Shops that mill slender channel strips on small machining centres lose more time clamping them than cutting them.
We want to sell them a pneumatic parallel-jaw milling fixture that holds two strips at once.

1. Volume is 100 fixtures a year, at a middle price.
2. Each strip is a channel 272.5 mm long, 11 mm high and 5.4 ±0.1 mm deep, with 1.8 mm walls. The edges of its flanges have two notches 1.85 mm deep, 209 mm apart. The notch 7.55 mm wide sets the position; the other is 8 mm wide. A pair weighs up to 0.25 kg.
3. The whole top of both strips must be open to the cutter. Nothing may stand above it within 5 mm of their ends.
4. Hold each strip against 300 N of cutting force in any direction, anywhere along it. Position along the strip must repeat within 0.2 mm.
5. Both strips must be gripped fully when their depths differ within tolerance.
6. A finished pair comes out in one lift, by hand or loader, at 1.5 kg or less. Clamping and releasing take 1 s each.
7. Room is 450 x 115 mm, and 190 mm high when open, without the machine's cables. Mass is 8 kg at most.
8. The machine offers a flat sub-plate, drilled to suit us for M6 screws and 8 mm dowels, filtered air at 6 bar through one 4 mm tube, and 24 V fused at 1 A on M12 connectors.
9. If air or current fails, the work stays held, and nothing moves when they return. The control needs proof of clamping. A strip loaded the wrong way round must not be cut.
10. It works two shifts in coolant and chips. A toolroom fitter must be able to change the seals.
11. We have milling, turning and grinding, and local suppliers for castings, profiles, sheet metal, mouldings, heat treatment and coatings.

# The design

**What a thin strip allows**

A 5.4 mm strip with 1.8 mm walls can't be squeezed hard, and its top must stay bare. So 300 N can't be left to friction on the work. Each direction needs a solid face, and the clamping force only has to keep the strip against those faces. "One lift" means that both strips travel on a carrier, the nest.

| Choice | Taken | Alternative | Why it loses |
|---|---|---|---|
| Loading | Both strips on a removable nest | Strips laid straight into the jaws | Two separate lifts |
| Base | Two bases, each 194.75 mm long | One 400 mm plate | It would hold the pin spacing better, but doubles the length to mill and handle |
| Closing the bars | Vertical piston and wedge | A 20 mm cylinder straight behind each end of a bar | 0.6 × π/4 × 20² = 188 N is all that resists a cutter at a strip's end |
| Holding the nest | Pneumatic swing clamps | Screw straps | Can't release in 1 s |
| Valves | 5/3 with pilot checks | 5/2 with spring return | Cylinders would move when current fails |

**The nest and its four seats**

The nest is an I. Its 18 mm waist backs both strips, and ledges carry them. Ears and 4 mm fences keep the strips upright in the hand. It weighs about 107 cm³ × 7.85 = 0.84 kg.

Its heads rest on two ribs and its waist on two buttons 156 mm apart. With I = 18 × 15.5³/12 = 5,590 mm⁴, 300 N midway bends it by FL³/48EI = 0.02 mm. Resting on the ribs alone, 291 mm apart, it would bend 0.13 mm.

Two 8 mm pins place it. One bush is slotted, which allows 0.3 mm of error in base spacing. Ribs and buttons keep 0.3 mm of stock and are ground in one pass on the bare bases. Those bases then remain a marked set, which is the price of splitting them.

Posts 16 mm thick carry each upper plate 82 mm above the lower one. Taken as fixed at both ends, four posts give 4 × 12EI/L³ = 20 kN/mm, or 0.015 mm at 300 N.

**Two bars from one piston**

Bore 20 and rod 10 give 0.6 × π/4 × (20² − 10²) = 141 N, or 120 N after seal friction. Pulling down draws a wedge with two 1:3 slots, so 12 mm of piston travel moves each jaw 4 mm. With friction at 0.1, each jaw gets 60/tan(18.4° + 5.7°) = 134 N.

The bar presses 40 mm above the jaw's guide. A horn on each jaw reaches past the other and makes that guide 35.5 mm long. Tilting friction then leaves 134/(1 + 0.2 × 40/35.5) = 109 N at the bar. Each strip gets 218 N from two jaws.

The wedge floats 0.5 mm each way on its nut, so both bars press alike on unequal strips. The nest's ears reach 17 mm from the centreline. The bars open to 18.4 mm, or 17.9 mm if the float has run to one side.

**Where 300 N goes**

- Down: onto the ledge.
- Up: the bar's tongue lies 0.05 mm above the strip's lower flange. At a strip's end the nearer jaw sees 300 × 179.25/86 = 625 N. On its shorter runner alone that puts 625 × 3.5/(11.5 × 4.25²/6) + 625/(11.5 × 4.25) = 76 MPa on the T-slot's wall, which holds: 6061-T6 yields at 240 MPa.
- Along: a tab in the close notch. Bending at its root is 300 × 1.4/(1.6 × 7.5²/6) = 28 MPa.
- Inward: the waist. Tipping is 300 × 16 = 4.8 N m; two clamps hold 240 × 24 = 5.8 N m.
- Outward: the wedge resists being driven back. One jaw bears 60/tan(18.4° − 5.7°)/(1 − 0.2 × 40/35.5) = 343 N. Mid-length two jaws share the load. At a strip's end the bar pivots about its far end, and the limit is 343 N. A 1:2 slot would leave 203 N.

**Clearing the way for the nest**

Each clamp arm rises 9 mm straight, then turns 90° over another 10.5 mm. Four balls in cam grooves guide the rod. The last 9 mm down is straight, so the cam takes none of the clamping force. The piston keeps 1 mm in reserve, so the arm stops on the nest. The rod sees 141 × 35.5 = 5.0 N m, shared between a bronze bush and its guided foot.

**Pieces for a hundred fixtures**

Milling and turning from stock suit this volume. Extruded clamp bodies would need only 200 × 95 mm = 19 m of profile a year.

| Pieces | Material | Process | Demand on shape |
|---|---|---|---|
| Lower and upper plates | 6061-T6 | Milled, anodised | Pockets open downward |
| Posts | 7075-T6 | Turned, anodised | Fitted ends |
| Ribs; rest buttons | 42CrMo4 | Milled; turned; seats ground together | Seats at one height |
| Nest, bars | 42CrMo4 | Milled pre-hardened, nickel plated | Radii in the nest's corners |
| Pins, nest bushes, ball keepers | O1 | Turned, hardened, ground | Lead-ins or edge breaks |
| Rails, tabs, fingers | 7075-T6 | Milled, anodised | Open grooves |
| Gripper and clamp bodies | 6061-T6 | Milled, bored, hard anodised | Bore and bush seat cut from one end |
| Gripper covers, hoods | 6061-T6 | Milled, anodised | Reached from two sides |
| Guide housings | 7075-T6 | Milled, hard anodised | Cross holes for balls |
| Jaws; end stop | 42CrMo4 | Milled, blackened; jaw soles ground | Flat runners |
| Wedges; clamp rods | 16MnCr5 | Milled; turned; both case-hardened, ground | Open cam slots and grooves |
| Gripper rods | Stainless 303 | Turned, ground | 15° seal lead-ins |
| Rod bushes; pistons | Phosphor bronze; 6061-T6 | Turned | One chucking, then faced |
| Arms | C45 | Milled, zinc plated | Slot open at both sides |

**Air, signals and wrong loading**

Two bought valves sit on the left base. Four 4 mm tubes cross to the right base in a 19 mm channel under the grippers. Every cylinder port that takes a tube has its own speed controller. Seven magnetic switches and two pressure switches, which make at 5.8 bar and go off at 5.6 bar, each within 0.1 bar, report through a junction box on each base.

A strip with its open side inward stops the tongue on its web. The piston then halts at least 3 mm short; that the closed switch is off there has to be tested. An end stop passes under one undercut ear of the nest; a nest turned round presents a full ear, and the bars stay open.

**Assembly and service**

Clamps are hung under the upper plates and grippers fixed to the lower plates, then posts join the two. With both bases on the sub-plate, the nest, strips, bars and arms follow. The rail screws are tightened last, with the bars shut on gauge strips.

For seals, the base comes off the sub-plate. With arm and fittings removed, a clamp drops through a notch in the lower plate. Rod seals lie behind pressed bushes, so the fitter needs a puller.

**Check against the brief**

Two changes called for below aren't in the model yet: it still has no presence sensors for the strips, and two tabs 7.5 mm wide.

1. Price: not costed. Making the cylinders ourselves is the item to question, and must be costed against bought ones before release.
2. Notches and strip size: met. Tabs 209 mm apart, 7.5 mm wide and 1.6 mm deep enter both notches; the nest takes 273 x 5.55 mm.
3. Access: met. Strips stand 0.5 mm above bars and waist; arms end 8.75 mm beyond them.
4. 300 N: to be tested. Outward or upward cuts near the ends may bend the bar's overhang by tenths of a millimetre; outward, a fence catches the strip's foot after 0.15 mm. The buyer has yet to say how much is allowed; a wider rail would stiffen the bar, while a deeper one needs the nest raised, since the rail clears the upper plates by only 1 mm. At 5 bar the outward limit there falls to 286 N, and the inward tipping margin is gone. So the pressure switches go off before the air falls below 5.5 bar, which leaves 343 × 5.5/6 = 314 N and 5.8 × 5.5/6 = 5.3 N m; a sagging supply then stops work sooner. The 314 N leans on the friction of 0.1 in wedge and jaws, which has to be measured greased and under vibration. Repeatability: met, 0.05 + 0.06 = 0.11 mm of play against 0.2 mm.
5. Unequal strips: met by the float. A difference of 0.2 mm takes 0.1 of its 0.5 mm, and two thin strips take 0.3 mm of the piston's 1 mm reserve.
6. One lift: met, 0.84 + 0.25 = 1.1 kg of the 1.5 kg allowed. Time: 12/50 + 19.5/50 = 0.63 s; valve delay to be tested.
7. Room: met, 400 x 102.5 x 170.5 mm within 450 x 115 x 190 mm. Mass: estimated at 6.9 kg, to be weighed.
8. Connections: met, with holes for M6 screws and 8 mm dowels, one 4 mm air fitting and M12 plugs; the current is about 0.13 A of 1 A.
9. Holding without air or current: leakage to be tested. Both valves centre without current, but returning air or current could finish a stroke if a coil is then fed. So the control must cut all coils when either fails, and keep them off until a new start. Neither pressure switch senses the supply, so the machine has to report its loss. Proof of clamping: missed for an absent strip, since the piston then runs on only 1 mm and the closed switch still answers. Before release each strip needs its own presence sensor, without which the control won't cut; a place clear of chips has to be found, and the boxes have only one free socket. Wrong loading: missed in one case. A strip turned end for end and upside down still fits, because both tabs are 7.5 mm wide. Before release the tab for the 8 mm notch must become too wide for the 7.55 mm one, so near its tip that the bar stops with the closed switch still off. Its width and lead-in have to be worked out against the strip's 0.5 mm of end play in the nest, and the switch tried with a turned strip.
10. Coolant, wear and seal changes: to be tested.

design.py (build123d, millimetres) builds the pieces and their assembly, and ends with product, the parts list, where each made piece names the folder of its shop programs. Its other words: bodies: what moves as one, the first standing still; joins: how the copies of a body hold; joints: a tree, each at 0 in the pose drawn; after: joints that move first; holds_by: the pair that keeps a setting, or hand, or load; flexible: thin and springy; stops: copies that meet at the end of a range; loops: pins that close a linkage; followers: pushed along until they touch; cables: drawn only; order: each copy with the way it comes from, and how far; show: about six seconds of the product at work; stands: false if it is held, hung or bolted down; mounted: what a wall, door or bench holds; comes_out: pulls right out; along: threaded on before the wire is fixed; prop: only held or worked on; pushed: stays until it is moved on; carries: the load of its use; yearly: how many are made in a year; spec: the ratings, loads, sizes and flows of such a product; drives: what moves each axis; tools: tool points with their payload; tolerances: datums, sizes and fits that matter, by piece. Part 1 of 3:

FILE: design.py
"""Twin-base milling fixture: two wedge grippers close two bars on a nest that two swing clamps pull down."""
from math import atan, pi, radians, tan

from build123d import *


# ---------------------------------------------------------------- standard sizes
PITCH = {2.5: 0.45, 3: 0.5, 4: 0.7, 5: 0.8, 8: 1.25, 10: 1.5}  # ISO 261
TAP_DRILL = {2.5: 2.05, 3: 2.5, 4: 3.3, 5: 4.2, 8: 6.8, 10: 8.5}
CLEARANCE = {2.5: 2.9, 3: 3.4, 4: 4.5, 5: 5.5, 6: 6.6, 8: 9}  # ISO 273, medium
HEAD_SEAT = {2.5: 5, 3: 6.2, 4: 7.5, 5: 9.5, 6: 11, 8: 14}  # counterbores for ISO 4762
CAP_HEAD = {2.5: (4.5, 2), 3: (5.5, 2.5), 4: (7, 3), 5: (8.5, 4), 8: (13, 6)}  # ISO 4762: head, key
DOWEL_D, DOWEL_L = 4, 16  # ISO 2338
DOWEL_TIGHT, DOWEL_SLIP = DOWEL_D - 0.02, DOWEL_D + 0.02
PRESS, GROUND_PRESS = 0.04, 0.03  # added to a pressed shaft; less where a part is ground
RUN, SLIDE = 0.05, 0.08  # taken off a spigot, and off a sliding face, whose fit a coat or a pressed bush closes by up to 0.04
FIT, PIN_FIT = 0.03, 0.02  # play of a machined locating fit, and of a ground pin in its bush (H7/g6)
EDGE, BREAK, LEAD = 0.8, 0.4, 0.5  # chamfers: plates, small pieces, lead-ins

# ---------------------------------------------------------------- bases (X from the middle of the fixture)
HALF_L, HALF_W, HALF_GAP = 200, 51.25, 5.25
CORNER_R, INNER_R, KEY_CUT, KEY_R = 8, 4, 8, 3  # the front right corner is cut off
LOWER_T, POST_GAP, UPPER_T, RIB_H = 15, 82, 15, 12  # heights
Z_UNDER = LOWER_T + POST_GAP
Z_DECK = Z_UNDER + UPPER_T
Z_SEAT = Z_DECK + RIB_H
CLAMP_X, RIB_X, GRIP_X = 180.5, 145.5, 43
TAPER, TAPER_X, TAPER_R, TIP_X = 50, 85, 10, 62
MOUTH_W, MOUTH_R, THROAT_R = 14, 2.5, 4
OUTER_POST, INNER_POST = (178.5, 34.25), (78, 19)
WELL_D, WELL_DEPTH = 15.5, 2  # counterbore over each outer post; its depth
POST_D, POST_END_D, POST_END_L, POST_SINK = 16, 15, 3, 2.5  # both ends of a post stand in seats of the plates
POST_SEATS = (WELL_D, POST_END_D, POST_END_D, WELL_D)  # two diagonal seats are bored H7 and locate the deck
STUD_D, STUD_TIP, STUD_NECK_D, STUD_NECK_L = 10, 1.1, 7.7, 2.65
STUD_L = UPPER_T - WELL_DEPTH - POST_SINK
POST_AF, POST_FLAT_L, POST_THREAD, POST_HEAD_DEPTH = 14, 12, 15, 8.5
NOTCH_X, NOTCH_W, NOTCH_R = 160, 48, 7  # lets the clamp out downward once its arm and fittings are off
CHANNEL_X, CHANNEL_W, CHANNEL_DEPTH, CHANNEL_R = 100, 19, 7, 6  # way for the air tubes
TABLE_SCREWS, TABLE_HEAD_DEPTH = ((15, 18), (166, 44)), 6.5  # for ISO 4762 M6, from above into the machine's sub-plate
TABLE_DOWEL, TABLE_DOWEL_D = (115, 40), 8  # for ISO 2338 8 m6, which stand in the sub-plate
SIDE_POCKET, MID_POCKET, DECK_POCKET, RELIEF_R = (12, 84, 31, 46, 10), (106, 154, -26, 26, 5), (92, 134, -42, 42, 9), 6  # x, x, y, y, depth from below
RIB_W, RIB_R, RIB_SCREW_Y, RIB_DOWEL_Y = 17.5, 4, 32, 42
RIB_HEAD_DEPTH, RIB_THREAD, RIB_DOWEL_DEPTH = 6.2, 8.5, 8.5
PIN_D, PIN_PILOT_D, PIN_NOSE_R = 8, 7.4, 2
PIN_H, PIN_LAND, PIN_CONE_L = 11, 4.5, 1  # a short land, so that the nest lifts off without binding
BUTTON_D, BUTTON_STEM_L = 14, 9  # rest under the waist
SEAT_STOCK = 0.3  # left on ribs and rest buttons, whose four seats are ground to Z_SEAT together

# ---------------------------------------------------------------- nest, bars and work
NEST_HALF, HEAD_X, HEAD_HALF, HEAD_R, HEAD_CUT = 157, 136.5, 24.25, 3.5, 4.5
HEAD_BACK_X, JOG_Y, JOG_L = 137.25, 12.5, 1.3  # beside the bars the heads are set back
WAIST_HALF, LEDGE_HALF, LEDGE_BEVEL = 9, 12, 0.7
WAIST_R, LEDGE_R = 1.5, 3  # inside corners
EAR_R = 1.5  # between an ear and its head: passes the end of a bar that the wedges' float leaves short of open
NEST_T, HEAD_T, LEDGE_T = 15.5, 13, 5
EAR_X, EAR_OUT, EAR_UNDERCUT = 125, 17, 3  # the ledges widen under both ends of a strip; the front left ear is undercut
FENCE_L, FENCE_IN, FENCE_H, FENCE_LEAD = 6, 14.55, 4, 2  # on each ear: leads a strip in, and keeps it upright while the nest is carried
NEST_BREAK, NEST_BREAK_Y = 0.3, 15  # the edges that a hand meets are broken; on the heads this ends short of the waist
NEST_BUSH_D, NEST_BUSH_L = 13, 12
BUSH_SLOT_L = 8.6  # the right bush is slotted along the nest, for 0.3 of error in the spacing of the bases
STRIP_H, STRIP_WALL, STRIP_PLAY = 11, 1.8, 0.25  # a channel section, whose weight lies over the ledge
BAR_HALF, BAR_IN, BAR_OUT, BAR_H, BAR_BEVEL = 136.25, 14.4, 22, 11, 0.7
BAR_Y = (BAR_IN + BAR_OUT) / 2
RAIL_IN, RAIL_OUT = 12.5, 24.25
RAIL_H, RAIL_WALL_H, LIP_DROP = 15.5, 7, 0.5  # the lip of a rail passes under the work
RAIL_CUT_X, RAIL_CUT_Y = 121.5, 19.5  # room for the ears
SEAT_BREAK = 0.3  # at the mouths of a rail's counterbores
Z_LEDGE = Z_SEAT + LEDGE_T
Z_BAR = Z_LEDGE - LIP_DROP
Z_RAIL = Z_BAR - RAIL_H
TAB_X, TAB_W, TAB_OUT, TAB_BEVEL = 104.5, 7.5, 1.6, 0.8
TAB_H, TAB_FOOT_T, TAB_BACK, TAB_R = 9, 3, 21.7, 3
TAB_TAPER, TAB_TAPER_L = 0.4, 0.6  # draws the strip into place along the nest as the bar closes
TONGUE_IN, TONGUE_HALF, TONGUE_TOP = BAR_IN - TAB_OUT, EAR_X - 1, 7.5  # enters the strip's channel and locks its lower flange down
TONGUE_Z = LIP_DROP + STRIP_WALL + RUN
BAR_SET, BAR_END_Z = 0.03, FENCE_H + 2 * LIP_DROP  # the face is set back under the tongue, so that the top flange is gripped first; the ends pass over the fences
BAR_SCREWS = [TAB_X * k / 5 for k in (-5, -3, -1, 1, 3, 5)]
BAR_HEAD_DEPTH, BAR_THREAD = 5, 7
SIDE_SCREW_X, SIDE_SCREW_Z = -131.5, 5
STOP_W, STOP_IN, STOP_OUT = 8, 14, 20.5  # end stop on the side screw
STOP_X, STOP_H = -SIDE_SCREW_X - STOP_W / 2, Z_SEAT + EAR_UNDERCUT - LIP_DROP - Z_RAIL
FINGER_W, FINGER_IN, FINGER_LUG, FINGER_BASE_T, FINGER_LUG_H, FINGER_R = 26, 5, 13.3, 8, 8.5, 3
FINGER_GROOVE, FINGER_SCREW_X, FINGER_PLAY, M4_HEAD_DEPTH = 1.5, 7, 0.2, 4.4
KEY_Y, KEY_W, KEY_H = 12.5, 4, 1.3  # a tenon across the jaw places the finger in the clamping direction
RECESS_W, RECESS_Y, RECESS_H = 14, 8, 7  # room in a finger for the raised wedge

# ---------------------------------------------------------------- shared by all four cylinders
BORE_D, ROD_D, ROD_HOLE_D, RESERVE = 20, 10, 10.2, 1  # the reserve stroke leaves the force on the work
PISTON_D, PISTON_L = 19.8, 13.9
BAND_GROOVE, SEAL_GROOVE, MAGNET_GROOVE = (17, 1.2, 3.15), (16.6, 5.65, 2.65), (15.6, 9.6, 3.15)  # diameter, start, width
ROD_SEAL_D, ROD_SEAL_W, INNER_SEAL_Z = 12.5, 2, 3  # grooves for O-rings 10 x 1.5
SEAL_LEAD_ANGLE, SEAL_BLEND_R, SEAL_EDGE_R = 15, 2, 0.3  # lead-ins of a rod for these O-rings, with both edges rounded (ISO 3601-2)
END_LEAD_L, GROOVE_LEAD_L = 2, 1.2  # their lengths at the rod's end, and where the inner seal climbs out of the clip's groove
FACE_SEAL_D, FACE_SEAL_DEPTH = 24, 1.2  # recess for an O-ring 20 x 1.5
CLIP_D, CLIP_T, CLIP_GROOVE_W, CLIP_TOP = 8, 1, 1.1, 15  # DIN 6799 8; its top above the rod's shoulder
CLIP_GROOVE_Z = CLIP_TOP - (CLIP_T + CLIP_GROOVE_W) / 2
BUSH_D, BUSH_FLANGE_D, BUSH_FLANGE_T, BUSH_TAPER, BUSH_TAPER_L = 14, 16, 2, 0.6, 1.5
BUSH_DRILL, REAM_SHORT = 13.5, 0.7  # the seat is reamed short of its drilled floor
PORT_THREAD, PORT_PILOT, PORT_D, PORT_DROP = 4.8, 6.1, 2, 1.5  # M5 air ports
SLOT_Y, SLOT_MOUTH, SLOT_W, SLOT_H, SLOT_DEPTH = 10, 5.2, 6.7, 3.3, 5.5  # T-slot for standard cylinder switches
COVER_SCREW_Y, COVER_THREAD, M3_HEAD_DEPTH = 15.5, 7, 3.3

# ---------------------------------------------------------------- swing clamp (Z from the underside of the upper plate)
CLAMP_L, BOSS_D, BOSS_R = 34, 30, 1
CLAMP_W, CLAMP_H, CLAMP_R, BOSS_H = 46, 67, 3, 28
STRAIGHT, SWING_RISE, SWING = 9, 10.5, 90
LIFT = STRAIGHT + SWING_RISE
CLAMP_ROOF, CLAMP_BUSH_L, WIPER_D, WIPER_H = -5, 24, 14, 3
CLAMP_SHOULDER = CLAMP_ROOF - BUSH_FLANGE_T - LIFT - CLIP_TOP
GUIDE_TOP, GUIDE_T = -45, 9
CLAMP_PORTS = (CLAMP_ROOF - PORT_DROP, GUIDE_TOP + PORT_DROP)  # clamp, release
CLAMP_SCREW, CLAMP_THREAD, CLAMP_SLOT_END = (11.5, 17.5), 9.6, -5
FOOT_D, FOOT_L, VENT_D, VENT_DROP = 12, 30.5, 3, 2.5  # cam foot of the rod and its breather
BALL_D, BALL_DROP, BALL_R, BALL_HOLE_D = 4, 8, 6.58, 4.1
TRACK_R, TRACK_D = 6.75, 4.4  # a ball that lies against the keeper bears on a flank at 40 degrees; the rim is at 60
KEEPER_BORE, KEEPER_D, KEEPER_L = 17.2, 19.8, 9  # hardened ring behind the balls
KEEPER_PRESS = 0.05  # added to its seat, which is milled to h8
KEEPER_SEAT_D = KEEPER_BORE + KEEPER_PRESS
GUIDE_FLOOR = CLAMP_SHOULDER - FOOT_L - RESERVE
ARM_REACH, ARM_BACK, ARM_W, ARM_CUT = 35.5, 7.5, 15, 1.5
ARM_KNEE, ARM_KNEE_R = 13.5, 15
ARM_T, ARM_SLOPE, ARM_HEAD_DEPTH = 14, 15, 5.5
FLATS_AF, FLATS_L, ROD_THREAD = 8, 4, 9
Z_ARM = Z_SEAT + HEAD_T
CLAMP_ROD_L = Z_ARM + FLATS_L - (Z_UNDER + CLAMP_SHOULDER)
ROD_CLOCK = SWING / 2  # the flats lie in line with ends of the cam grooves

# ---------------------------------------------------------------- gripper (Z from the top of the lower plate)
GRIP_W, GRIP_L, NECK_L, SHOULDER_R, SHOULDER_BEVEL = 35.5, 57.5, 49.5, 1.5, 1.2
NECK_W = GRIP_W - 2 * SHOULDER_R
COVER_T, SPIGOT_TOP, SHOULDER_Z, SLOT_END = 6, 9.5, 52, 46
HOOD_L, HOOD_T, HOOD_R, HOOD_PLAY = 23, 1.5, 3.2, 0.3  # shuts the wedge in; the fingers slide in its ends
HOOD_BOSS, HOOD_SCREW_X, HOOD_HEAD_DEPTH, HOOD_THREAD = (9.4, 4), 12.8, 6.2, 4.3
HOOD_H = FINGER_BASE_T + FINGER_LUG_H + 2 * HOOD_PLAY + HOOD_T
GRIP_TOP = Z_RAIL - FINGER_BASE_T - HOOD_PLAY - LOWER_T
GRIP_STROKE, JAW_STROKE = 12, 4
RAMP = JAW_STROKE / GRIP_STROKE
ROD_HEAD_D, ROD_HEAD_T, DRIVER_SLOT, ROD_STUD_L, ROD_NECK_D, ROD_NECK_L = 14, 3, 1.5, 7, 3.8, 2
GRIP_SHOULDER = SPIGOT_TOP + RESERVE + ROD_HEAD_T
GRIP_ROOF = GRIP_SHOULDER + CLIP_TOP + GRIP_STROKE + BUSH_FLANGE_T
GRIP_PORTS = (GRIP_ROOF - PORT_DROP, SPIGOT_TOP + 2)  # close, open
GRIP_BUSH_L, POCKET_W, POCKET_L, POCKET_R, POCKET_Z = 7, 17, 36, 5.5, 55.5
WEDGE_Z, WEDGE_T, WEDGE_H, WEDGE_FOOT, WEDGE_KNEE, WEDGE_TOP, WEDGE_R = 60, 10, 24.5, 15, 7.5, 9, 2
NUT_W, NUT_NECK, NUT_H, NUT_FLANGE_T, NUT_DROP = 10, 5.7, 8, 4, 0.5  # DIN 508 M5 x 6, on the rod's stud
FLOAT = 0.5  # the wedge slides so far each way on its nut, until both bars press alike
CAM_SLOT_W, CAM_LOW = 4.1, 7
JAW_PIN_Y, JAW_PIN_L, JAW_PIN_X = 6, 20, -8.5
JAW_Z = WEDGE_Z + CAM_LOW + GRIP_STROKE
WAY_W, WAY_H, WAY_NECK, WAY_PLAY, ACCESS_D, DRIFT_D = 24, 10, 18.4, 0.06, 4.5, 3  # T-slot of the jaws
JAW_IN, JAW_OUT, JAW_NECK, FORK_W, FORK_END = 1, 24.5, 18, 10.4, 13.5
HORN_L = 11  # one runner of a jaw reaches so far past the middle, beside the other jaw
RUNNER_H, RUNNER_BAND = WAY_H - WAY_PLAY, 0.01  # a jaw's sole is ground to this from the tops of its runners, plus or minus the band
JAW_TOP = Z_RAIL - FINGER_BASE_T + FINGER_GROOVE - LOWER_T - JAW_Z
JAW_SCREW, JAW_THREAD = (5, 19), 7
DRAIN_D, DRAIN_Y, DRAIN_Z = 8, 13, POCKET_Z + 1  # two troughs across the pocket's floor, open at both sides
GRIP_SCREW, GRIP_HEAD_DEPTH, GRIP_THREAD, GRIP_DOWEL_DEPTH = (11, 22), 5.5, 11, 5.5

# ---------------------------------------------------------------- bought air and electric parts
TUBE_D, LEAD_D, WIRE_D, TUBE_BEND, LEAD_BEND, LANE_PITCH = 4, 2.6, 1.1, 12.5, 8.5, 4.4
FITTING_STUD, FITTING_L, BRANCH_L, BRANCH_PITCH, SOCKET_DEPTH, COLLET_H = 3.5, 14, 18, 9, 9, 1.5
CONTROLLER_L, NEEDLE_Z, SENSOR_L = 20, 7, 17
SWITCH_SET = 2  # a gripper's switches sit so far past the ends of its stroke, and are on only near those ends
MANIFOLD_X, MANIFOLD_L, MANIFOLD_W, MANIFOLD_H, MANIFOLD_SCREW_X = -140, 34, 44, 20, 9
OUTLETS, OUTLET_Z, SUPPLY_PITCH, MANIFOLD_THREAD = (-15, -5, 5, 15), 10.5, 12.5, 4.2  # clamp, release, close, open
VALVE_Y, VALVE_W, VALVE_H, COIL_L, VALVE_SCREW = 10, 10, 15, 20, (10, 2.5)
BOX_X, BOX_Y, BOX_L, BOX_W, BOX_H, BOX_SCREW_X, BOX_PITCH = 123, 32, 78, 18, 18, 35, 10.5
SOCKETS = [BOX_PITCH * (k - 2.5) for k in range(6)]
PLUG_H, PLUG_THREAD, SWITCH_L, SWITCH_W, SWITCH_SCREW = 22, 6, 20, 5, 7

UP, DOWN = (0, 0, 1), (0, 0, -1)
LEFT, RIGHT = -1, 1
BOTH = (-1, 1)
BASE = (Align.CENTER, Align.CENTER, Align.MIN)


# ---------------------------------------------------------------- features
def four(x, y, z=0, about=0):
    return [(about + i * x, j * y, z) for i in BOTH for j in BOTH]


def pair(x, y, z=0):
    return [(x, j * y, z) for j in BOTH]


def drilled(points, into, d, depth, lead=0):
    """Holes that start at the points and run along `into`, with a 45 degree lead-in."""
    with Locations(*[Plane(p, z_dir=into) for p in points]):
        Cylinder(d / 2, depth, align=BASE, mode=Mode.SUBTRACT)
        if lead:
            Cone(d / 2 + lead, d / 2, lead, align=BASE, mode=Mode.SUBTRACT)


def pilot_depth(size, depth):
    return depth + 2 * PITCH[size]


def tapped(points, into, size, depth):
    """Blind threads over a deeper pilot hole."""
    drilled(points, into, size, depth)
    drilled(points, into, TAP_DRILL[size], pilot_depth(size, depth))


def counterbored(points, into, size, head_depth, through, lead=0):
    drilled(points, into, CLEARANCE[size], through)
    drilled(points, into, HEAD_SEAT[size], head_depth, lead)


def rounded(corners):
    """A polygon from (x, y, radius) corners."""
    with BuildSketch() as sketch:
        with BuildLine():
            Polyline(*[c[:2] for c in corners], close=True)
        make_face()
        for x, y, radius in corners:
            if radius:
                fillet(sketch.vertices().sort_by_distance((x, y, 0))[0], radius)
    face = sketch.sketch.face()
    return face if face.normal_at().Z > 0 else -face


def oblong(x0, x1, y0, y1, radius=0):
    return rounded([(x0, y0, radius), (x1, y0, radius), (x1, y1, radius), (x0, y1, radius)])


def prism(face, z0, z1, mode=Mode.ADD):
    extrude(Pos(0, 0, z0) * face, z1 - z0, dir=UP, mode=mode)


def block(x0, x1, y0, y1, z0, z1, mode=Mode.ADD):
    prism(oblong(x0, x1, y0, y1), z0, z1, mode)


def turned(profile):
    """Revolves (radius, z) points, or (radius, z, corner radius), about Z."""
    revolve(Plane.XZ * rounded([(*p, 0)[:3] for p in profile]), Axis.Z)


def bevel(plane, u, v, along_u, along_v, half=HALF_L):
    """Takes a 45 degree strip off the straight edge that passes through (u, v) of the plane."""
    extrude(plane * rounded([(u, v, 0), (u + along_u, v, 0), (u, v + along_v, 0)]), half, both=True, mode=Mode.SUBTRACT)


def rim(part, z):
    """The outer edges of the faces that lie at height z."""
    faces = part.faces().filter_by(Plane.XY).filter_by_position(Axis.Z, z - 0.01, z + 0.01)
    return [edge for face in faces for edge in face.outer_wire().edges()]


def air_ports(x, heights):
    """M5 ports in the face at x, drilled on into the bore."""
    mouths, into = [(x, 0, z) for z in heights], (-x, 0, 0)
    drilled(mouths, into, 5, PORT_THREAD)
    drilled(mouths, into, TAP_DRILL[5], PORT_PILOT)
    drilled(mouths, into, PORT_D, abs(x) - BORE_D / 2 + 0.5)


def switch_slot(x, y, z0, z1):
    """A T-slot in the face at x, between the centres z0 and z1."""
    into = -1 if x > 0 else 1
    for width, start, depth in ((SLOT_MOUTH, 0, SLOT_DEPTH), (SLOT_W, SLOT_DEPTH - SLOT_H, SLOT_H)):
        with BuildSketch(Plane((x + into * start, y, (z0 + z1) / 2), UP, (into, 0, 0)), mode=Mode.PRIVATE) as slot:
            SlotCenterToCenter(z1 - z0, width)
        extrude(slot.sketch, depth, dir=(into, 0, 0), mode=Mode.SUBTRACT)


def cylinder_bore(mouth, roof, bush_l, top):
    """Seal recess, bore, bush seat, rod seal pocket and rod hole, from the open end upward."""
    drilled([(0, 0, mouth)], UP, FACE_SEAL_D, FACE_SEAL_DEPTH)
    drilled([(0, 0, mouth + FACE_SEAL_DEPTH)], UP, BORE_D, roof - mouth - FACE_SEAL_DEPTH, BREAK)
    drilled([(0, 0, roof)], UP, BUSH_D, bush_l - REAM_SHORT, BREAK)
    drilled([(0, 0, roof)], UP, BUSH_DRILL, bush_l)
    drilled([(0, 0, roof + bush_l)], UP, ROD_SEAL_D, ROD_SEAL_W)
    drilled([(0, 0, roof)], UP, ROD_HOLE_D, top - roof)


# ---------------------------------------------------------------- bases
def outer_corners(side, waist_x, waist_half, mouth_r, waist_r):
    """The outboard end of a base, from the front edge to the rear one, with its opening."""
    front = [(HALF_L - KEY_CUT, -HALF_W, KEY_R), (HALF_L, KEY_CUT - HALF_W, KEY_R)] if side == RIGHT else [(HALF_L, -HALF_W, CORNER_R)]
    opening = [(HALF_L, -waist_half, mouth_r), (waist_x, -waist_half, waist_r), (waist_x, waist_half, waist_r), (HALF_L, waist_half, mouth_r)]
    return [*front, *opening, (HALF_L, HALF_W, CORNER_R)]


def lower_outline(side):
    corners = [(HALF_GAP, -HALF_W, INNER_R), *outer_corners(side, NOTCH_X, NOTCH_W / 2, MOUTH_R, NOTCH_R), (HALF_GAP, HALF_W, INNER_R)]
    return rounded([(side * x, y, r) for x, y, r in corners])


def channel_outline(side):
    half = CHANNEL_W / 2
    return rounded([(-side * CHANNEL_W, -half, 0), (side * CHANNEL_X, -half, CHANNEL_R), (side * CHANNEL_X, half, CHANNEL_R), (-side * CHANNEL_W, half, 0)])


def post_places(side, z=0):
    return [p for x, y in (OUTER_POST, INNER_POST) for p in pair(side * x, y, z)]


def post_seats(side, z, into):
    for place, d in zip(post_places(side, z), POST_SEATS):
        drilled([place], into, d, POST_SINK, BREAK)


def table_screw_places(side, z=0):
    return [p for x, y in TABLE_SCREWS for p in pair(side * x, y, z)]


def unit_screw_places(side, z=0):
    """M4 threads for the junction box and, on the left, the valve manifold."""
    box = [(side * BOX_X + i * BOX_SCREW_X, BOX_Y, z) for i in BOTH]
    return box + [(MANIFOLD_X + i * MANIFOLD_SCREW_X, 0, z) for i in BOTH if side == LEFT]


def relief(side, pocket, flip=1):
    x0, x1, y0, y1, _ = pocket
    return oblong(side * x0, side * x1, flip * y0, flip * y1, RELIEF_R)


def lower_plate(side):
    with BuildPart() as plate:
        prism(lower_outline(side), 0, LOWER_T)
        chamfer(rim(plate, LOWER_T) + rim(plate, 0), EDGE)
        prism(channel_outline(side), LOWER_T - CHANNEL_DEPTH, LOWER_T, Mode.SUBTRACT)
        for pocket, flip in ((SIDE_POCKET, -1), (SIDE_POCKET, 1), (MID_POCKET, 1)):
            prism(relief(side, pocket, flip), 0, pocket[-1], Mode.SUBTRACT)
        counterbored(post_places(side), UP, 8, POST_HEAD_DEPTH, LOWER_T)
        post_seats(side, LOWER_T, DOWN)
        counterbored(four(*GRIP_SCREW, 0, side * GRIP_X), UP, 5, GRIP_HEAD_DEPTH, LOWER_T)
        drilled(pair(side * GRIP_X, GRIP_SCREW[1], LOWER_T), DOWN, DOWEL_TIGHT, GRIP_DOWEL_DEPTH, BREAK)
        counterbored(table_screw_places(side, LOWER_T), DOWN, 6, TABLE_HEAD_DEPTH, LOWER_T)
        drilled(pair(side * TABLE_DOWEL[0], TABLE_DOWEL[1]), UP, TABLE_DOWEL_D, LOWER_T, BREAK)
        drilled(unit_screw_places(side), UP, 4, LOWER_T)
    return plate.part


def make_left_lower_plate():
    return lower_plate(LEFT)


def make_right_lower_plate():
    return lower_plate(RIGHT)


def upper_outline(side):
    tip = HALF_W - (TAPER_X - TIP_X) * tan(radians(TAPER))
    corners = [(TIP_X, -tip, MOUTH_R), (TAPER_X, -HALF_W, TAPER_R), *outer_corners(side, CLAMP_X, MOUTH_W / 2, MOUTH_R, 0), (TAPER_X, HALF_W, TAPER_R), (TIP_X, tip, MOUTH_R)]
    with BuildSketch() as outline:
        add(rounded([(side * x, y, r) for x, y, r in corners]))
        with Locations((side * CLAMP_X, 0)):
            Circle(BOSS_D / 2, mode=Mode.SUBTRACT)
        for y in BOTH:
            fillet(outline.vertices().sort_by_distance((side * (CLAMP_X + BOSS_D / 2 - 2), y * MOUTH_W / 2, 0))[0], THROAT_R)
    return outline.sketch.face()


def upper_plate(side):
    with BuildPart() as plate:
        prism(upper_outline(side), 0, UPPER_T)
        chamfer(rim(plate, UPPER_T) + rim(plate, 0), EDGE)
        prism(relief(side, DECK_POCKET), 0, DECK_POCKET[-1], Mode.SUBTRACT)
        drilled(post_places(side), UP, STUD_D, UPPER_T)
        post_seats(side, 0, UP)
        drilled(pair(side * OUTER_POST[0], OUTER_POST[1], UPPER_T), DOWN, WELL_D, WELL_DEPTH, EDGE)
        tapped(four(*CLAMP_SCREW, 0, side * CLAMP_X), UP, 4, CLAMP_THREAD)
        counterbored(pair(side * RIB_X, RIB_SCREW_Y), UP, 5, RIB_HEAD_DEPTH, UPPER_T)
        drilled(pair(side * RIB_X, RIB_DOWEL_Y, UPPER_T), DOWN, DOWEL_TIGHT, RIB_DOWEL_DEPTH, BREAK)
        drilled([(side * INNER_POST[0], 0, UPPER_T)], DOWN, PIN_D, UPPER_T, BREAK)
    return plate.part


def make_left_upper_plate():
    return upper_plate(LEFT)


def make_right_upper_plate():
    return upper_plate(RIGHT)


POST_L = POST_GAP + 2 * POST_SINK


def make_post():
    r, end, stud, neck, top = POST_D / 2, (POST_END_D - FIT) / 2, STUD_D / 2, STUD_NECK_D / 2, POST_L + STUD_L
    foot = [(end - BREAK, 0), (end, BREAK), (end, POST_END_L), (r, POST_END_L + r - end)]
    with BuildPart() as post:
        turned([(0, 0), *foot, *[(x, POST_L - z) for x, z in reversed(foot)], (neck, POST_L), (neck, POST_L + STUD_NECK_L),
                (stud, POST_L + STUD_NECK_L), (stud, top - STUD_TIP), (stud - STUD_TIP, top), (0, top)])
        tapped([(0, 0, 0)], UP, 8, POST_THREAD)
        for y in BOTH:  # spanner flats
            block(-r, r, y * POST_AF / 2, y * POST_D, (POST_L - POST_FLAT_L) / 2, (POST_L + POST_FLAT_L) / 2, Mode.SUBTRACT)
    return post.part


def rib_outline():
    return oblong(-RIB_W / 2, RIB_W / 2, -HALF_W, HALF_W, RIB_R)


def make_rib():
    with BuildPart() as rib:
        prism(rib_outline(), 0, RIB_H)
        chamfer(rim(rib, RIB_H), EDGE)
        drilled([(0, 0, RIB_H)], DOWN, PIN_D, RIB_H, BREAK)
        tapped(pair(0, RIB_SCREW_Y), UP, 5, RIB_THREAD)
        drilled(pair(0, RIB_DOWEL_Y), UP, DOWEL_SLIP, RIB_DOWEL_DEPTH, BREAK)
    return rib.part


def make_locating_pin():
    seat, land, pilot, knee, top = (PIN_D + GROUND_PRESS) / 2, (PIN_D - PIN_FIT) / 2, PIN_PILOT_D / 2, RIB_H + PIN_LAND, RIB_H + PIN_H
    with BuildPart() as pin:
        turned([(0, 0), (seat - LEAD, 0), (seat, LEAD), (seat, RIB_H - LEAD), (land, RIB_H - LEAD),
                (land, knee), (pilot, knee + PIN_CONE_L), (pilot, top, PIN_NOSE_R), (0, top)])
    return pin.part


def make_rest_button():
    stem, r = (PIN_D + PRESS) / 2, BUTTON_D / 2
    with BuildPart() as button:
        turned([(0, -BUTTON_STEM_L), (stem - LEAD, -BUTTON_STEM_L), (stem, LEAD - BUTTON_STEM_L), (stem, 0), (r, 0), (r, RIB_H - EDGE), (r - EDGE, RIB_H), (0, RIB_H)])
    return button.part


# ---------------------------------------------------------------- nest, bars and work
PLAIN_CORNER = [(HEAD_BACK_X, LEDGE_HALF, LEDGE_R)]
EAR_CORNER = [(EAR_X, LEDGE_HALF, LEDGE_R), (EAR_X, EAR_OUT, LEAD), (HEAD_BACK_X, EAR_OUT, EAR_R)]
WAIST_CORNER = [(HEAD_X, WAIST_HALF, WAIST_R), (HEAD_X, JOG_Y, 1), (HEAD_BACK_X, JOG_Y + JOG_L, LEDGE_R)]
LEDGE_BEVEL_X = EAR_X - LEDGE_R - 1


def nest_outline(corner, front_left=None):
    """The I of the nest; a corner leads from the long side to a head."""
    def quarter(i, j, inner):
        outer = [(NEST_HALF - HEAD_CUT, HEAD_HALF, 1), (NEST_HALF, HEAD_HALF - HEAD_CUT, 1)] if (i, j) == (RIGHT, -1) else [(NEST_HALF, HEAD_HALF, HEAD_R)]
        return [(i * x, j * y, r) for x, y, r in (*inner, (HEAD_BACK_X, HEAD_HALF, LEAD), *outer)][::-i * j]
    return rounded(quarter(RIGHT, -1, corner) + quarter(RIGHT, 1, corner) + quarter(LEFT, 1, corner) + quarter(LEFT, -1, front_left or corner))


def fence_outline(i, j):
    corners = [(EAR_X, FENCE_IN, 0), (EAR_X + FENCE_L, FENCE_IN, 0), (EAR_X + FENCE_L, EAR_OUT, 0), (EAR_X, EAR_OUT, LEAD)]
    return rounded([(i * x, j * y, r) for x, y, r in corners])


def waist_room():
    return oblong(-RIB_X, RIB_X, -NEST_BREAK_Y, NEST_BREAK_Y)


def make_nest():
    with BuildPart() as nest:
        prism(nest_outline(WAIST_CORNER), LEDGE_T, HEAD_T)
        chamfer(rim(nest, HEAD_T), NEST_BREAK)
        with BuildPart() as waist:
            prism(nest_outline(WAIST_CORNER), LEDGE_T, NEST_T)
            chamfer(rim(waist, NEST_T), NEST_BREAK)
            prism(waist_room(), LEDGE_T, NEST_T, Mode.INTERSECT)
            for s in BOTH:
                block(s * HEAD_X, s * HALF_L, -HALF_W, HALF_W, HEAD_T, NEST_T, Mode.SUBTRACT)
                bevel(Plane.XZ, s * HEAD_X, NEST_T, -s * NEST_BREAK, -NEST_BREAK)
        prism(nest_outline(EAR_CORNER, PLAIN_CORNER), 0, EAR_UNDERCUT)
        chamfer(rim(nest, 0), NEST_BREAK)
        prism(nest_outline(EAR_CORNER), EAR_UNDERCUT, LEDGE_T)
        for i, j, _ in four(1, 1):
            prism(fence_outline(i, j), LEDGE_T, LEDGE_T + FENCE_H)
        for j in BOTH:
            bevel(Plane.YZ, j * FENCE_IN, LEDGE_T + FENCE_H, j * FENCE_LEAD, -FENCE_LEAD, EAR_X + FENCE_L)
            bevel(Plane.YZ, j * LEDGE_HALF, LEDGE_T, -j * LEDGE_BEVEL, -LEDGE_BEVEL, LEDGE_BEVEL_X)
        with Locations(*four(LEDGE_BEVEL_X, LEDGE_HALF + LEAD, LEDGE_T - LEDGE_BEVEL - LEAD)):  # the bevels run out before the ears
            Cone(0, LEDGE_BEVEL + LEAD, LEDGE_BEVEL + LEAD, align=BASE, mode=Mode.SUBTRACT)
        drilled([(s * RIB_X, 0, HEAD_T) for s in BOTH], DOWN, NEST_BUSH_D, HEAD_T, BREAK)
    return nest.part


def make_nest_bush():
    r, bore = (NEST_BUSH_D + GROUND_PRESS) / 2, PIN_D / 2
    with BuildPart() as bush:
        turned([(bore + LEAD, 0), (r - LEAD, 0), (r, LEAD), (r, NEST_BUSH_L), (bore, NEST_BUSH_L), (bore, LEAD)])
    return bush.part


def bush_slot():
    with BuildSketch() as slot:
        SlotOverall(BUSH_SLOT_L, PIN_D)
    return slot.sketch.face()


def make_slotted_bush():
    r = (NEST_BUSH_D + GROUND_PRESS) / 2
    with BuildPart() as bush:
        turned([(0, 0), (r - LEAD, 0), (r, LEAD), (r, NEST_BUSH_L), (0, NEST_BUSH_L)])
        prism(bush_slot(), 0, NEST_BUSH_L, Mode.SUBTRACT)
        chamfer(bush.faces().sort_by(Axis.Z)[0].inner_wires()[0].edges(), LEAD)
    return bush.part


def strip_outline():
    return oblong(-BAR_HALF, BAR_HALF, WAIST_HALF, BAR_IN, WAIST_R)


def make_strip():
    """The work: one strip in each channel. One notch fits its tab and is the datum along the nest; the other has play."""
    with BuildPart() as strip:
        prism(strip_outline(), 0, STRIP_H)
        block(-HEAD_X, HEAD_X, WAIST_HALF + STRIP_WALL, BAR_IN, STRIP_WALL, STRIP_H - STRIP_WALL, Mode.SUBTRACT)
        for x, play in ((TAB_X, RUN / 2), (-TAB_X, STRIP_PLAY)):
            half = TAB_W / 2 + play
            block(x - half, x + half, TONGUE_IN - STRIP_PLAY, BAR_IN, 0, STRIP_H, Mode.SUBTRACT)
    return strip.part


def rail_outline():
    return oblong(-BAR_HALF, BAR_HALF, RAIL_IN, RAIL_OUT)


def tab_seat(x):
    half, back = (TAB_W + FIT) / 2, TAB_BACK + FINGER_PLAY / 2
    return rounded([(x - half, 0, 0), (x + half, 0, 0), (x + half, back, TAB_R), (x - half, back, TAB_R)])


RAIL_SCREWS = [s * GRIP_X + i * FINGER_SCREW_X for s in BOTH for i in BOTH]


def rail(with_stop):
    """Drawn as it lies at the rear; the front one is turned half round."""
    with BuildPart() as part:
        prism(rail_outline(), 0, RAIL_H + RAIL_WALL_H)
        chamfer(part.edges().filter_by(Axis.Z, reverse=True), BREAK)
        block(-HEAD_X, HEAD_X, 0, BAR_OUT, RAIL_H, RAIL_H + RAIL_WALL_H, Mode.SUBTRACT)
        bevel(Plane.YZ, RAIL_IN, RAIL_H, LEAD, -LEAD)
        for s in BOTH:
            prism(tab_seat(s * TAB_X), RAIL_H - TAB_FOOT_T, RAIL_H, Mode.SUBTRACT)
            half = FINGER_W / 2 + FINGER_PLAY
            block(s * GRIP_X - half, s * GRIP_X + half, 0, FINGER_LUG, 0, RAIL_H, Mode.SUBTRACT)
            block(s * RAIL_CUT_X, s * HEAD_X, 0, RAIL_CUT_Y, 0, RAIL_H, Mode.SUBTRACT)
            bevel(Plane.XY, s * RAIL_CUT_X, RAIL_IN, -s * BREAK, BREAK)
            bevel(Plane.XY, s * BAR_HALF, RAIL_OUT, -s * BREAK, -BREAK)
        counterbored([(x, BAR_Y, 0) for x in BAR_SCREWS], UP, 4, BAR_HEAD_DEPTH, RAIL_H, SEAT_BREAK)
        counterbored([(x, RAIL_OUT, SIDE_SCREW_Z) for x in RAIL_SCREWS], (0, -1, 0), 4, M4_HEAD_DEPTH, RAIL_OUT, SEAT_BREAK)
        if with_stop:
            block(STOP_X, HEAD_X, 0, STOP_OUT, 0, RAIL_H, Mode.SUBTRACT)
            drilled([(-SIDE_SCREW_X, RAIL_OUT, SIDE_SCREW_Z)], (0, -1, 0), CLEARANCE[5], RAIL_OUT)
    return part.part


def make_front_rail():
    return rail(True)


def make_rear_rail():
    return rail(False)


TONGUE_GAPS = [(s * TAB_X - TAB_W / 2 - STRIP_PLAY, s * TAB_X + TAB_W / 2 + STRIP_PLAY) for s in BOTH]


def make_bar():
    with BuildPart() as bar:
        block(-BAR_HALF, BAR_HALF, BAR_IN, BAR_OUT, 0, BAR_H)
        chamfer(bar.edges().group_by(Axis.Z)[-1].sort_by(Axis.Y)[1:], BAR_BEVEL)  # at the ends it leads the nest's heads in
        bevel(Plane.YZ, BAR_IN, BAR_H, BREAK, -BREAK)
        block(-BAR_HALF, BAR_HALF, BAR_IN, BAR_IN + BAR_SET, 0, TONGUE_Z, Mode.SUBTRACT)
        block(-TONGUE_HALF, TONGUE_HALF, TONGUE_IN, BAR_IN, TONGUE_Z, TONGUE_TOP)
        bevel(Plane.YZ, TONGUE_IN, TONGUE_Z, LEAD, LEAD)
        bevel(Plane.YZ, TONGUE_IN, TONGUE_TOP, TAB_BEVEL, -TAB_BEVEL)
        for s, gap in zip(BOTH, TONGUE_GAPS):
            block(*gap, TONGUE_IN, BAR_IN, 0, BAR_H, Mode.SUBTRACT)
            block(s * TONGUE_HALF, s * BAR_HALF, BAR_IN, BAR_OUT, 0, BAR_END_Z, Mode.SUBTRACT)
        tapped([(x, BAR_Y, 0) for x in BAR_SCREWS], UP, 4, BAR_THREAD)
    return bar.part


def tab_outline():
    half = [(TAB_W / 2 - TAB_TAPER, TONGUE_IN, 0), (TAB_W / 2, TONGUE_IN + TAB_TAPER_L, 0), (TAB_W / 2, TAB_BACK, TAB_R)]
    return rounded(half + [(-x, y, r) for x, y, r in reversed(half)])


def make_tab():
    with BuildPart() as tab:
        prism(tab_outline(), -TAB_FOOT_T, TAB_H)
        block(-TAB_W, TAB_W, BAR_IN, BAR_OUT, 0, TAB_H, Mode.SUBTRACT)
        bevel(Plane.YZ, TONGUE_IN, TAB_H, TAB_BEVEL, -TAB_BEVEL)
        drilled([(0, BAR_Y, 0)], DOWN, CLEARANCE[4], TAB_FOOT_T)
    return tab.part


def make_end_stop():
    """Passes under the undercut ear; if the nest lies the wrong way round, it meets a full ear and the bars stay open."""
    with BuildPart() as stop:
        block(-STOP_W / 2, STOP_W / 2, STOP_IN, STOP_OUT, 0, STOP_H)
        chamfer(stop.faces().sort_by(Axis.Y)[0].edges(), BREAK)
        drilled([(0, STOP_OUT, SIDE_SCREW_Z)], (0, -1, 0), 5, STOP_OUT)
    return stop.part


def finger_outline(back):
    half = FINGER_W / 2
    return rounded([(-half, FINGER_IN, FINGER_R), (half, FINGER_IN, FINGER_R), (half, back, 0), (-half, back, 0)])


def finger_cuts():
    """Outline and depth of the groove along the jaw, of the groove for its tenon, and of the recess for the wedge."""
    along, across = (JAW_NECK + 2 * RUN) / 2, (KEY_W + FIT) / 2
    return [(oblong(-along, along, -HALF_W, HALF_W), FINGER_GROOVE), (oblong(-HALF_W, HALF_W, KEY_Y - across, KEY_Y + across), 2 * FINGER_GROOVE),
            (oblong(-RECESS_W / 2, RECESS_W / 2, -RECESS_Y, RECESS_Y, FINGER_R), RECESS_H)]


def make_finger():
    with BuildPart() as finger:
        prism(finger_outline(RAIL_OUT), -FINGER_BASE_T, 0)
        prism(finger_outline(FINGER_LUG), 0, FINGER_LUG_H)
        chamfer(rim(finger, FINGER_LUG_H), LEAD)
        for outline, depth in finger_cuts():
            prism(outline, -FINGER_BASE_T, depth - FINGER_BASE_T, Mode.SUBTRACT)
        counterbored([(i * JAW_SCREW[0], JAW_SCREW[1], 0) for i in BOTH], DOWN, 4, M4_HEAD_DEPTH, FINGER_BASE_T)
        drilled([(i * FINGER_SCREW_X, FINGER_IN, SIDE_SCREW_Z) for i in BOTH], (0, 1, 0), 4, FINGER_LUG)
    return finger.part


# ---------------------------------------------------------------- cylinder pieces
def make_piston():
    r, bore = PISTON_D / 2, ROD_D / 2
    grooves = [p for d, z, w in (BAND_GROOVE, SEAL_GROOVE, MAGNET_GROOVE) for p in ((r, z), (d / 2, z), (d / 2, z + w), (r, z + w))]
    with BuildPart() as piston:
        turned([(bore + BREAK, 0), (r - BREAK, 0), (r, BREAK), *grooves, (r, PISTON_L - BREAK), (r - BREAK, PISTON_L), (bore, PISTON_L), (bore, BREAK)])
        drilled([(0, 0, INNER_SEAL_Z)], UP, ROD_SEAL_D, ROD_SEAL_W)
    return piston.part


def rod_bush(length):
    r, bore, flange = (BUSH_D + PRESS) / 2, ROD_D / 2, BUSH_FLANGE_D / 2
    with BuildPart() as bush:
        turned([(bore + BREAK, -BUSH_FLANGE_T), (flange, -BUSH_FLANGE_T), (flange, 0), (r, 0), (r, length - BUSH_TAPER_L), (r - BUSH_TAPER, length), (bore, length), (bore, BREAK - BUSH_FLANGE_T)])
    return bush.part


def make_clamp_bush():
    return rod_bush(CLAMP_BUSH_L)


def make_gripper_bush():
    return rod_bush(GRIP_BUSH_L)


def seal_lead(z, length):
    """The two rounded corners of a lead-in whose small end lies at z."""
    r = (ROD_D - SLIDE) / 2
    return [(r, z - length, SEAL_BLEND_R), (r - length * tan(radians(SEAL_LEAD_ANGLE)), z, SEAL_EDGE_R)]


def stem(length):
    """A piston rod from its shoulder up, with the clip's groove and the lead-ins for the seals."""
    r, z = (ROD_D - SLIDE) / 2, CLIP_GROOVE_Z
    return [(r, 0), *seal_lead(z, GROOVE_LEAD_L), (CLIP_D / 2, z), (CLIP_D / 2, z + CLIP_GROOVE_W), (r, z + CLIP_GROOVE_W), *seal_lead(length, END_LEAD_L)]


# ---------------------------------------------------------------- swing clamp
def clamp_outline():
    return oblong(-CLAMP_L / 2, CLAMP_L / 2, -CLAMP_W / 2, CLAMP_W / 2, CLAMP_R)


def make_clamp_body():
    with BuildPart() as body:
        prism(clamp_outline(), -CLAMP_H, 0)
        Cylinder((BOSS_D - RUN) / 2, BOSS_H, align=BASE)
        fillet(rim(body, BOSS_H), BOSS_R)
        cylinder_bore(-CLAMP_H, CLAMP_ROOF, CLAMP_BUSH_L, BOSS_H)
        drilled([(0, 0, BOSS_H)], DOWN, WIPER_D, WIPER_H, BREAK)
        drilled(four(*CLAMP_SCREW), DOWN, CLEARANCE[4], CLAMP_H)
        tapped(pair(0, COVER_SCREW_Y, -CLAMP_H), UP, 3, COVER_THREAD)
        air_ports(-CLAMP_L / 2, CLAMP_PORTS)
        for y in BOTH:
            switch_slot(-CLAMP_L / 2, y * SLOT_Y, -CLAMP_H - SLOT_W, CLAMP_SLOT_END)
    return body.part


def make_guide_housing():
    """Closes the clamp, bears the foot of its rod and holds the four cam balls."""
    bottom = -CLAMP_H - GUIDE_T
    with BuildPart() as guide:
        prism(clamp_outline(), bottom, -CLAMP_H)
        with Locations((0, 0, -CLAMP_H)):
            Cylinder((BORE_D - RUN) / 2, GUIDE_TOP + CLAMP_H - KEEPER_L, align=BASE)
            Cylinder(KEEPER_SEAT_D / 2, GUIDE_TOP + CLAMP_H, align=BASE)
        chamfer(rim(guide, GUIDE_TOP) + rim(guide, bottom), LEAD)
        drilled([(0, 0, GUIDE_TOP)], DOWN, FOOT_D, GUIDE_TOP - GUIDE_FLOOR, LEAD)
        for way in ((1, 0, 0), (0, 1, 0), (-1, 0, 0), (0, -1, 0)):
            drilled([(0, 0, CLAMP_SHOULDER - BALL_DROP)], way, BALL_HOLE_D, BORE_D)
        counterbored(four(*CLAMP_SCREW, bottom), UP, 4, M4_HEAD_DEPTH, GUIDE_T)
        counterbored(pair(0, COVER_SCREW_Y, bottom), UP, 3, M3_HEAD_DEPTH, GUIDE_T)
    return guide.part


def make_ball_keeper():
    r, bore = KEEPER_D / 2, KEEPER_BORE / 2
    with BuildPart() as keeper:
        turned([(bore, 0), (r, 0), (r, KEEPER_L - BREAK), (r - BREAK, KEEPER_L), (bore, KEEPER_L)])
    return keeper.part


def cam_track():
    """Centre line of the groove that faces +X: clamping straight, quarter turn, and the cutter's run-out."""
    knee = -BALL_DROP - STRAIGHT
    helix = Rot(0, 0, -SWING / 2) * Helix(SWING_RISE * 360 / SWING, SWING_RISE, TRACK_R, (0, 0, knee - SWING_RISE))
    low, high = helix @ 0, helix @ 1
    return high + (0, 0, STRAIGHT + RESERVE), helix, low - (0, 0, FOOT_L - BALL_DROP - LIFT + BALL_D / 2)


def cam_groove():
    top, helix, bottom = cam_track()
    with BuildPart() as groove:
        with BuildSketch(Plane(helix @ 0, z_dir=helix % 0)):
            Circle(TRACK_D / 2)
        sweep(path=helix, is_frenet=True)
        with Locations(helix @ 0, helix @ 1, top):
            Sphere(TRACK_D / 2 + 0.02)
        with Locations(helix @ 1):
            Cylinder(TRACK_D / 2, top.Z - (helix @ 1).Z, align=BASE)
        with Locations(bottom):
            Cylinder(TRACK_D / 2, (helix @ 0).Z - bottom.Z, align=BASE)
    return groove.part

def make_clamp_rod():
    foot, groove = (FOOT_D - SLIDE) / 2, cam_groove()
    with BuildPart() as rod:
        turned([(0, -FOOT_L), (foot - LEAD, -FOOT_L), (foot, LEAD - FOOT_L), (foot, 0), *stem(CLAMP_ROD_L), (0, CLAMP_ROD_L)])
        for k in range(4):
            add(groove, rotation=(0, 0, 90 * k), mode=Mode.SUBTRACT)
        drilled([(0, 0, -FOOT_L)], UP, VENT_D, FOOT_L - VENT_DROP + PORT_D / 2)
        drilled([(0, 0, -VENT_DROP)], (1, 0, 0), PORT_D, FOOT_D)
        tapped([(0, 0, CLAMP_ROD_L)], DOWN, 5, ROD_THREAD)
        for s in BOTH:
            flat = Rot(0, 0, -ROD_CLOCK) * oblong(s * (FLATS_AF - RUN) / 2, s * ROD_D, -ROD_D, ROD_D)
            prism(flat, CLAMP_ROD_L - FLATS_L - LEAD, CLAMP_ROD_L, Mode.SUBTRACT)
    return rod.part


def arm_outline():
    half = [(-ARM_REACH, ARM_W / 2 - ARM_CUT), (ARM_CUT - ARM_REACH, ARM_W / 2), (ARM_BACK - ARM_CUT, ARM_W / 2), (ARM_BACK, ARM_W / 2 - ARM_CUT)]
    return rounded([(x, y, 0) for x, y in half] + [(x, -y, 0) for x, y in reversed(half)])


def arm_side():
    """The arm seen from the front, drawn past both ends."""
    tip, back = -ARM_REACH - ARM_CUT, ARM_BACK + ARM_CUT
    return rounded([(tip, 0, 0), (back, 0, 0), (back, ARM_T, 0), (-ARM_KNEE, ARM_T, ARM_KNEE_R), (tip, ARM_T + (tip + ARM_KNEE) * tan(radians(ARM_SLOPE)), 0)])


def make_arm():
    with BuildPart() as arm:
        prism(arm_outline(), 0, ARM_T)
        extrude(Plane.XZ * arm_side(), ARM_W, both=True, mode=Mode.INTERSECT)
        top = [e for e in arm.edges() if e.bounding_box().min.Z > 1]
        chamfer([e for e in top if abs(e.center().Y) > (ARM_W - EDGE) / 2 or e.center().X > 0], EDGE)
        counterbored([(0, 0, ARM_T)], DOWN, 5, ARM_HEAD_DEPTH, ARM_T, EDGE)
        block(-FLATS_AF / 2, FLATS_AF / 2, -ARM_W, ARM_W, 0, FLATS_L, Mode.SUBTRACT)
    return arm.part


# ---------------------------------------------------------------- gripper
def gripper_outline():
    return oblong(-GRIP_W / 2, GRIP_W / 2, -GRIP_L / 2, GRIP_L / 2, BREAK)


def neck_outline():
    return oblong(-NECK_W / 2, NECK_W / 2, -NECK_L / 2, NECK_L / 2, BREAK)


def pocket_outline():
    return oblong(-POCKET_W / 2, POCKET_W / 2, -POCKET_L / 2, POCKET_L / 2, POCKET_R)


def pin_ways(s):
    """Holes in one side of the neck: a jaw pin is pressed in with the jaws shut, and driven out with them open."""
    return [((s * NECK_W / 2, s * JAW_PIN_Y, JAW_Z), ACCESS_D), ((s * NECK_W / 2, -s * (JAW_PIN_Y + JAW_STROKE), JAW_Z), DRIFT_D)]


def make_gripper_body():
    with BuildPart() as body:
        block(-GRIP_W / 2, GRIP_W / 2, -GRIP_L / 2, GRIP_L / 2, COVER_T, SHOULDER_Z)
        fillet(body.edges().filter_by(Axis.Y).group_by(Axis.Z)[-1], SHOULDER_R)
        prism(gripper_outline(), COVER_T, SHOULDER_Z, Mode.INTERSECT)
        prism(neck_outline(), SHOULDER_Z, GRIP_TOP)
        for s in BOTH:
            bevel(Plane.YZ, s * GRIP_L / 2, SHOULDER_Z, -s * SHOULDER_BEVEL, -SHOULDER_BEVEL)
            bevel(Plane.YZ, s * NECK_L / 2, GRIP_TOP, -s * LEAD, -LEAD)
            bevel(Plane.XZ, s * NECK_W / 2, GRIP_TOP, -s * LEAD, -LEAD)
        block(-WAY_W / 2, WAY_W / 2, -GRIP_L, GRIP_L, JAW_Z - WAY_H / 2, JAW_Z + WAY_H / 2, Mode.SUBTRACT)
        block(-WAY_NECK / 2, WAY_NECK / 2, -GRIP_L, GRIP_L, JAW_Z, GRIP_TOP, Mode.SUBTRACT)
        prism(pocket_outline(), POCKET_Z, JAW_Z, Mode.SUBTRACT)
        cylinder_bore(COVER_T, GRIP_ROOF, GRIP_BUSH_L, POCKET_Z)
        drilled([(0, 0, POCKET_Z)], DOWN, WIPER_D, WIPER_H, BREAK)
        drilled(pair(-GRIP_W / 2, DRAIN_Y, DRAIN_Z), (1, 0, 0), DRAIN_D, GRIP_W)
        tapped([(s * HOOD_SCREW_X, 0, GRIP_TOP) for s in BOTH], DOWN, 2.5, HOOD_THREAD)
        tapped(four(*GRIP_SCREW, COVER_T), UP, 5, GRIP_THREAD)
        tapped(pair(0, COVER_SCREW_Y, COVER_T), UP, 3, COVER_THREAD)
        drilled(pair(0, GRIP_SCREW[1], COVER_T), UP, DOWEL_SLIP, GRIP_DOWEL_DEPTH, BREAK)
        air_ports(-GRIP_W / 2, GRIP_PORTS)
        air_ports(GRIP_W / 2, GRIP_PORTS[:1])  # for a pressure switch
        for s in BOTH:
            for y in BOTH:
                switch_slot(s * GRIP_W / 2, y * SLOT_Y, 0, SLOT_END)
            for place, d in pin_ways(s):
                drilled([place], (-s, 0, 0), d, (NECK_W - WAY_NECK) / 2)
    return body.part


def hood_room():
    """The inside of the hood, drawn past both ends: as wide as a finger, and narrower between the screws."""
    wall, (x, y) = FINGER_W / 2 + HOOD_PLAY, HOOD_BOSS
    half = [(wall, -HOOD_L, 0), (wall, -y, HOOD_R), (x, -y, LEAD), (x, y, LEAD), (wall, y, HOOD_R), (wall, HOOD_L, 0)]
    return rounded(half + [(-x, -y, r) for x, y, r in half])


def hood_outline():
    return oblong(-NECK_W / 2, NECK_W / 2, -HOOD_L / 2, HOOD_L / 2)


def make_hood():
    with BuildPart() as hood:
        prism(hood_outline(), 0, HOOD_H)
        chamfer(rim(hood, HOOD_H), BREAK)
        prism(hood_room(), 0, HOOD_H - HOOD_T, Mode.SUBTRACT)
        counterbored([(s * HOOD_SCREW_X, 0, HOOD_H) for s in BOTH], DOWN, 2.5, HOOD_HEAD_DEPTH, HOOD_H)
    return hood.part


def make_gripper_cover():
    with BuildPart() as cover:
        prism(gripper_outline(), 0, COVER_T)
        Cylinder((BORE_D - RUN) / 2, SPIGOT_TOP, align=BASE)
        chamfer(rim(cover, SPIGOT_TOP), LEAD)
        drilled(four(*GRIP_SCREW), UP, CLEARANCE[5], COVER_T)
        drilled(pair(0, GRIP_SCREW[1]), UP, CLEARANCE[4], COVER_T)
        counterbored(pair(0, COVER_SCREW_Y), UP, 3, M3_HEAD_DEPTH, COVER_T)
    return cover.part


GRIP_ROD_L = WEDGE_Z - NUT_DROP - GRIP_SHOULDER


def make_gripper_rod():
    head, neck, top = ROD_HEAD_D / 2, GRIP_ROD_L + ROD_NECK_L, GRIP_ROD_L + ROD_STUD_L
    with BuildPart() as rod:
        turned([(0, -ROD_HEAD_T), (head, -ROD_HEAD_T), (head, 0), *stem(GRIP_ROD_L), (ROD_NECK_D / 2, GRIP_ROD_L), (ROD_NECK_D / 2, neck),
                (5 / 2, neck), (5 / 2, top - LEAD), (5 / 2 - LEAD, top), (0, top)])
        block(-head, head, -DRIVER_SLOT / 2, DRIVER_SLOT / 2, -ROD_HEAD_T, DRIVER_SLOT - ROD_HEAD_T, Mode.SUBTRACT)
    return rod.part


def wedge_outline():
    half = [(WEDGE_FOOT, 0, WEDGE_R), (WEDGE_FOOT, WEDGE_KNEE, WEDGE_R), (WEDGE_TOP, WEDGE_H, WEDGE_R)]
    return Plane.YZ * rounded(half + [(-y, z, r) for y, z, r in reversed(half)])


def cam_slot(s):
    """A slanted slot that is a little longer than the pin's travel at both ends."""
    low, high = -LEAD, GRIP_STROKE + RESERVE
    ends = [Vector(s * (JAW_PIN_Y + JAW_STROKE - RAMP * z), CAM_LOW + z) for z in (low, high)]
    with BuildSketch() as slot:
        SlotCenterPoint((ends[0] + ends[1]) / 2, ends[1], CAM_SLOT_W)
    return Plane.YZ * slot.sketch.face()


NUT_GAP, NUT_ROOM_W, NUT_ROOM_H = NUT_NECK + 2 * FLOAT, NUT_W + 2 * FLOAT, NUT_FLANGE_T + 2 * RUN
NUT_ROOM_Z = NUT_H - NUT_FLANGE_T - NUT_DROP - RUN


def make_wedge():
    with BuildPart() as wedge:
        extrude(wedge_outline(), WEDGE_T / 2, both=True)
        for s in BOTH:
            extrude(cam_slot(s), WEDGE_T, both=True, mode=Mode.SUBTRACT)
        block(-WEDGE_T, WEDGE_T, -NUT_GAP / 2, NUT_GAP / 2, 0, NUT_ROOM_Z, Mode.SUBTRACT)  # T-slot for DIN 508 M5 x 6, widened by the float
        block(-WEDGE_T, WEDGE_T, -NUT_ROOM_W / 2, NUT_ROOM_W / 2, NUT_ROOM_Z, NUT_ROOM_Z + NUT_ROOM_H, Mode.SUBTRACT)
    return wedge.part


RUNNER_IN = HORN_L + 2 * JAW_IN
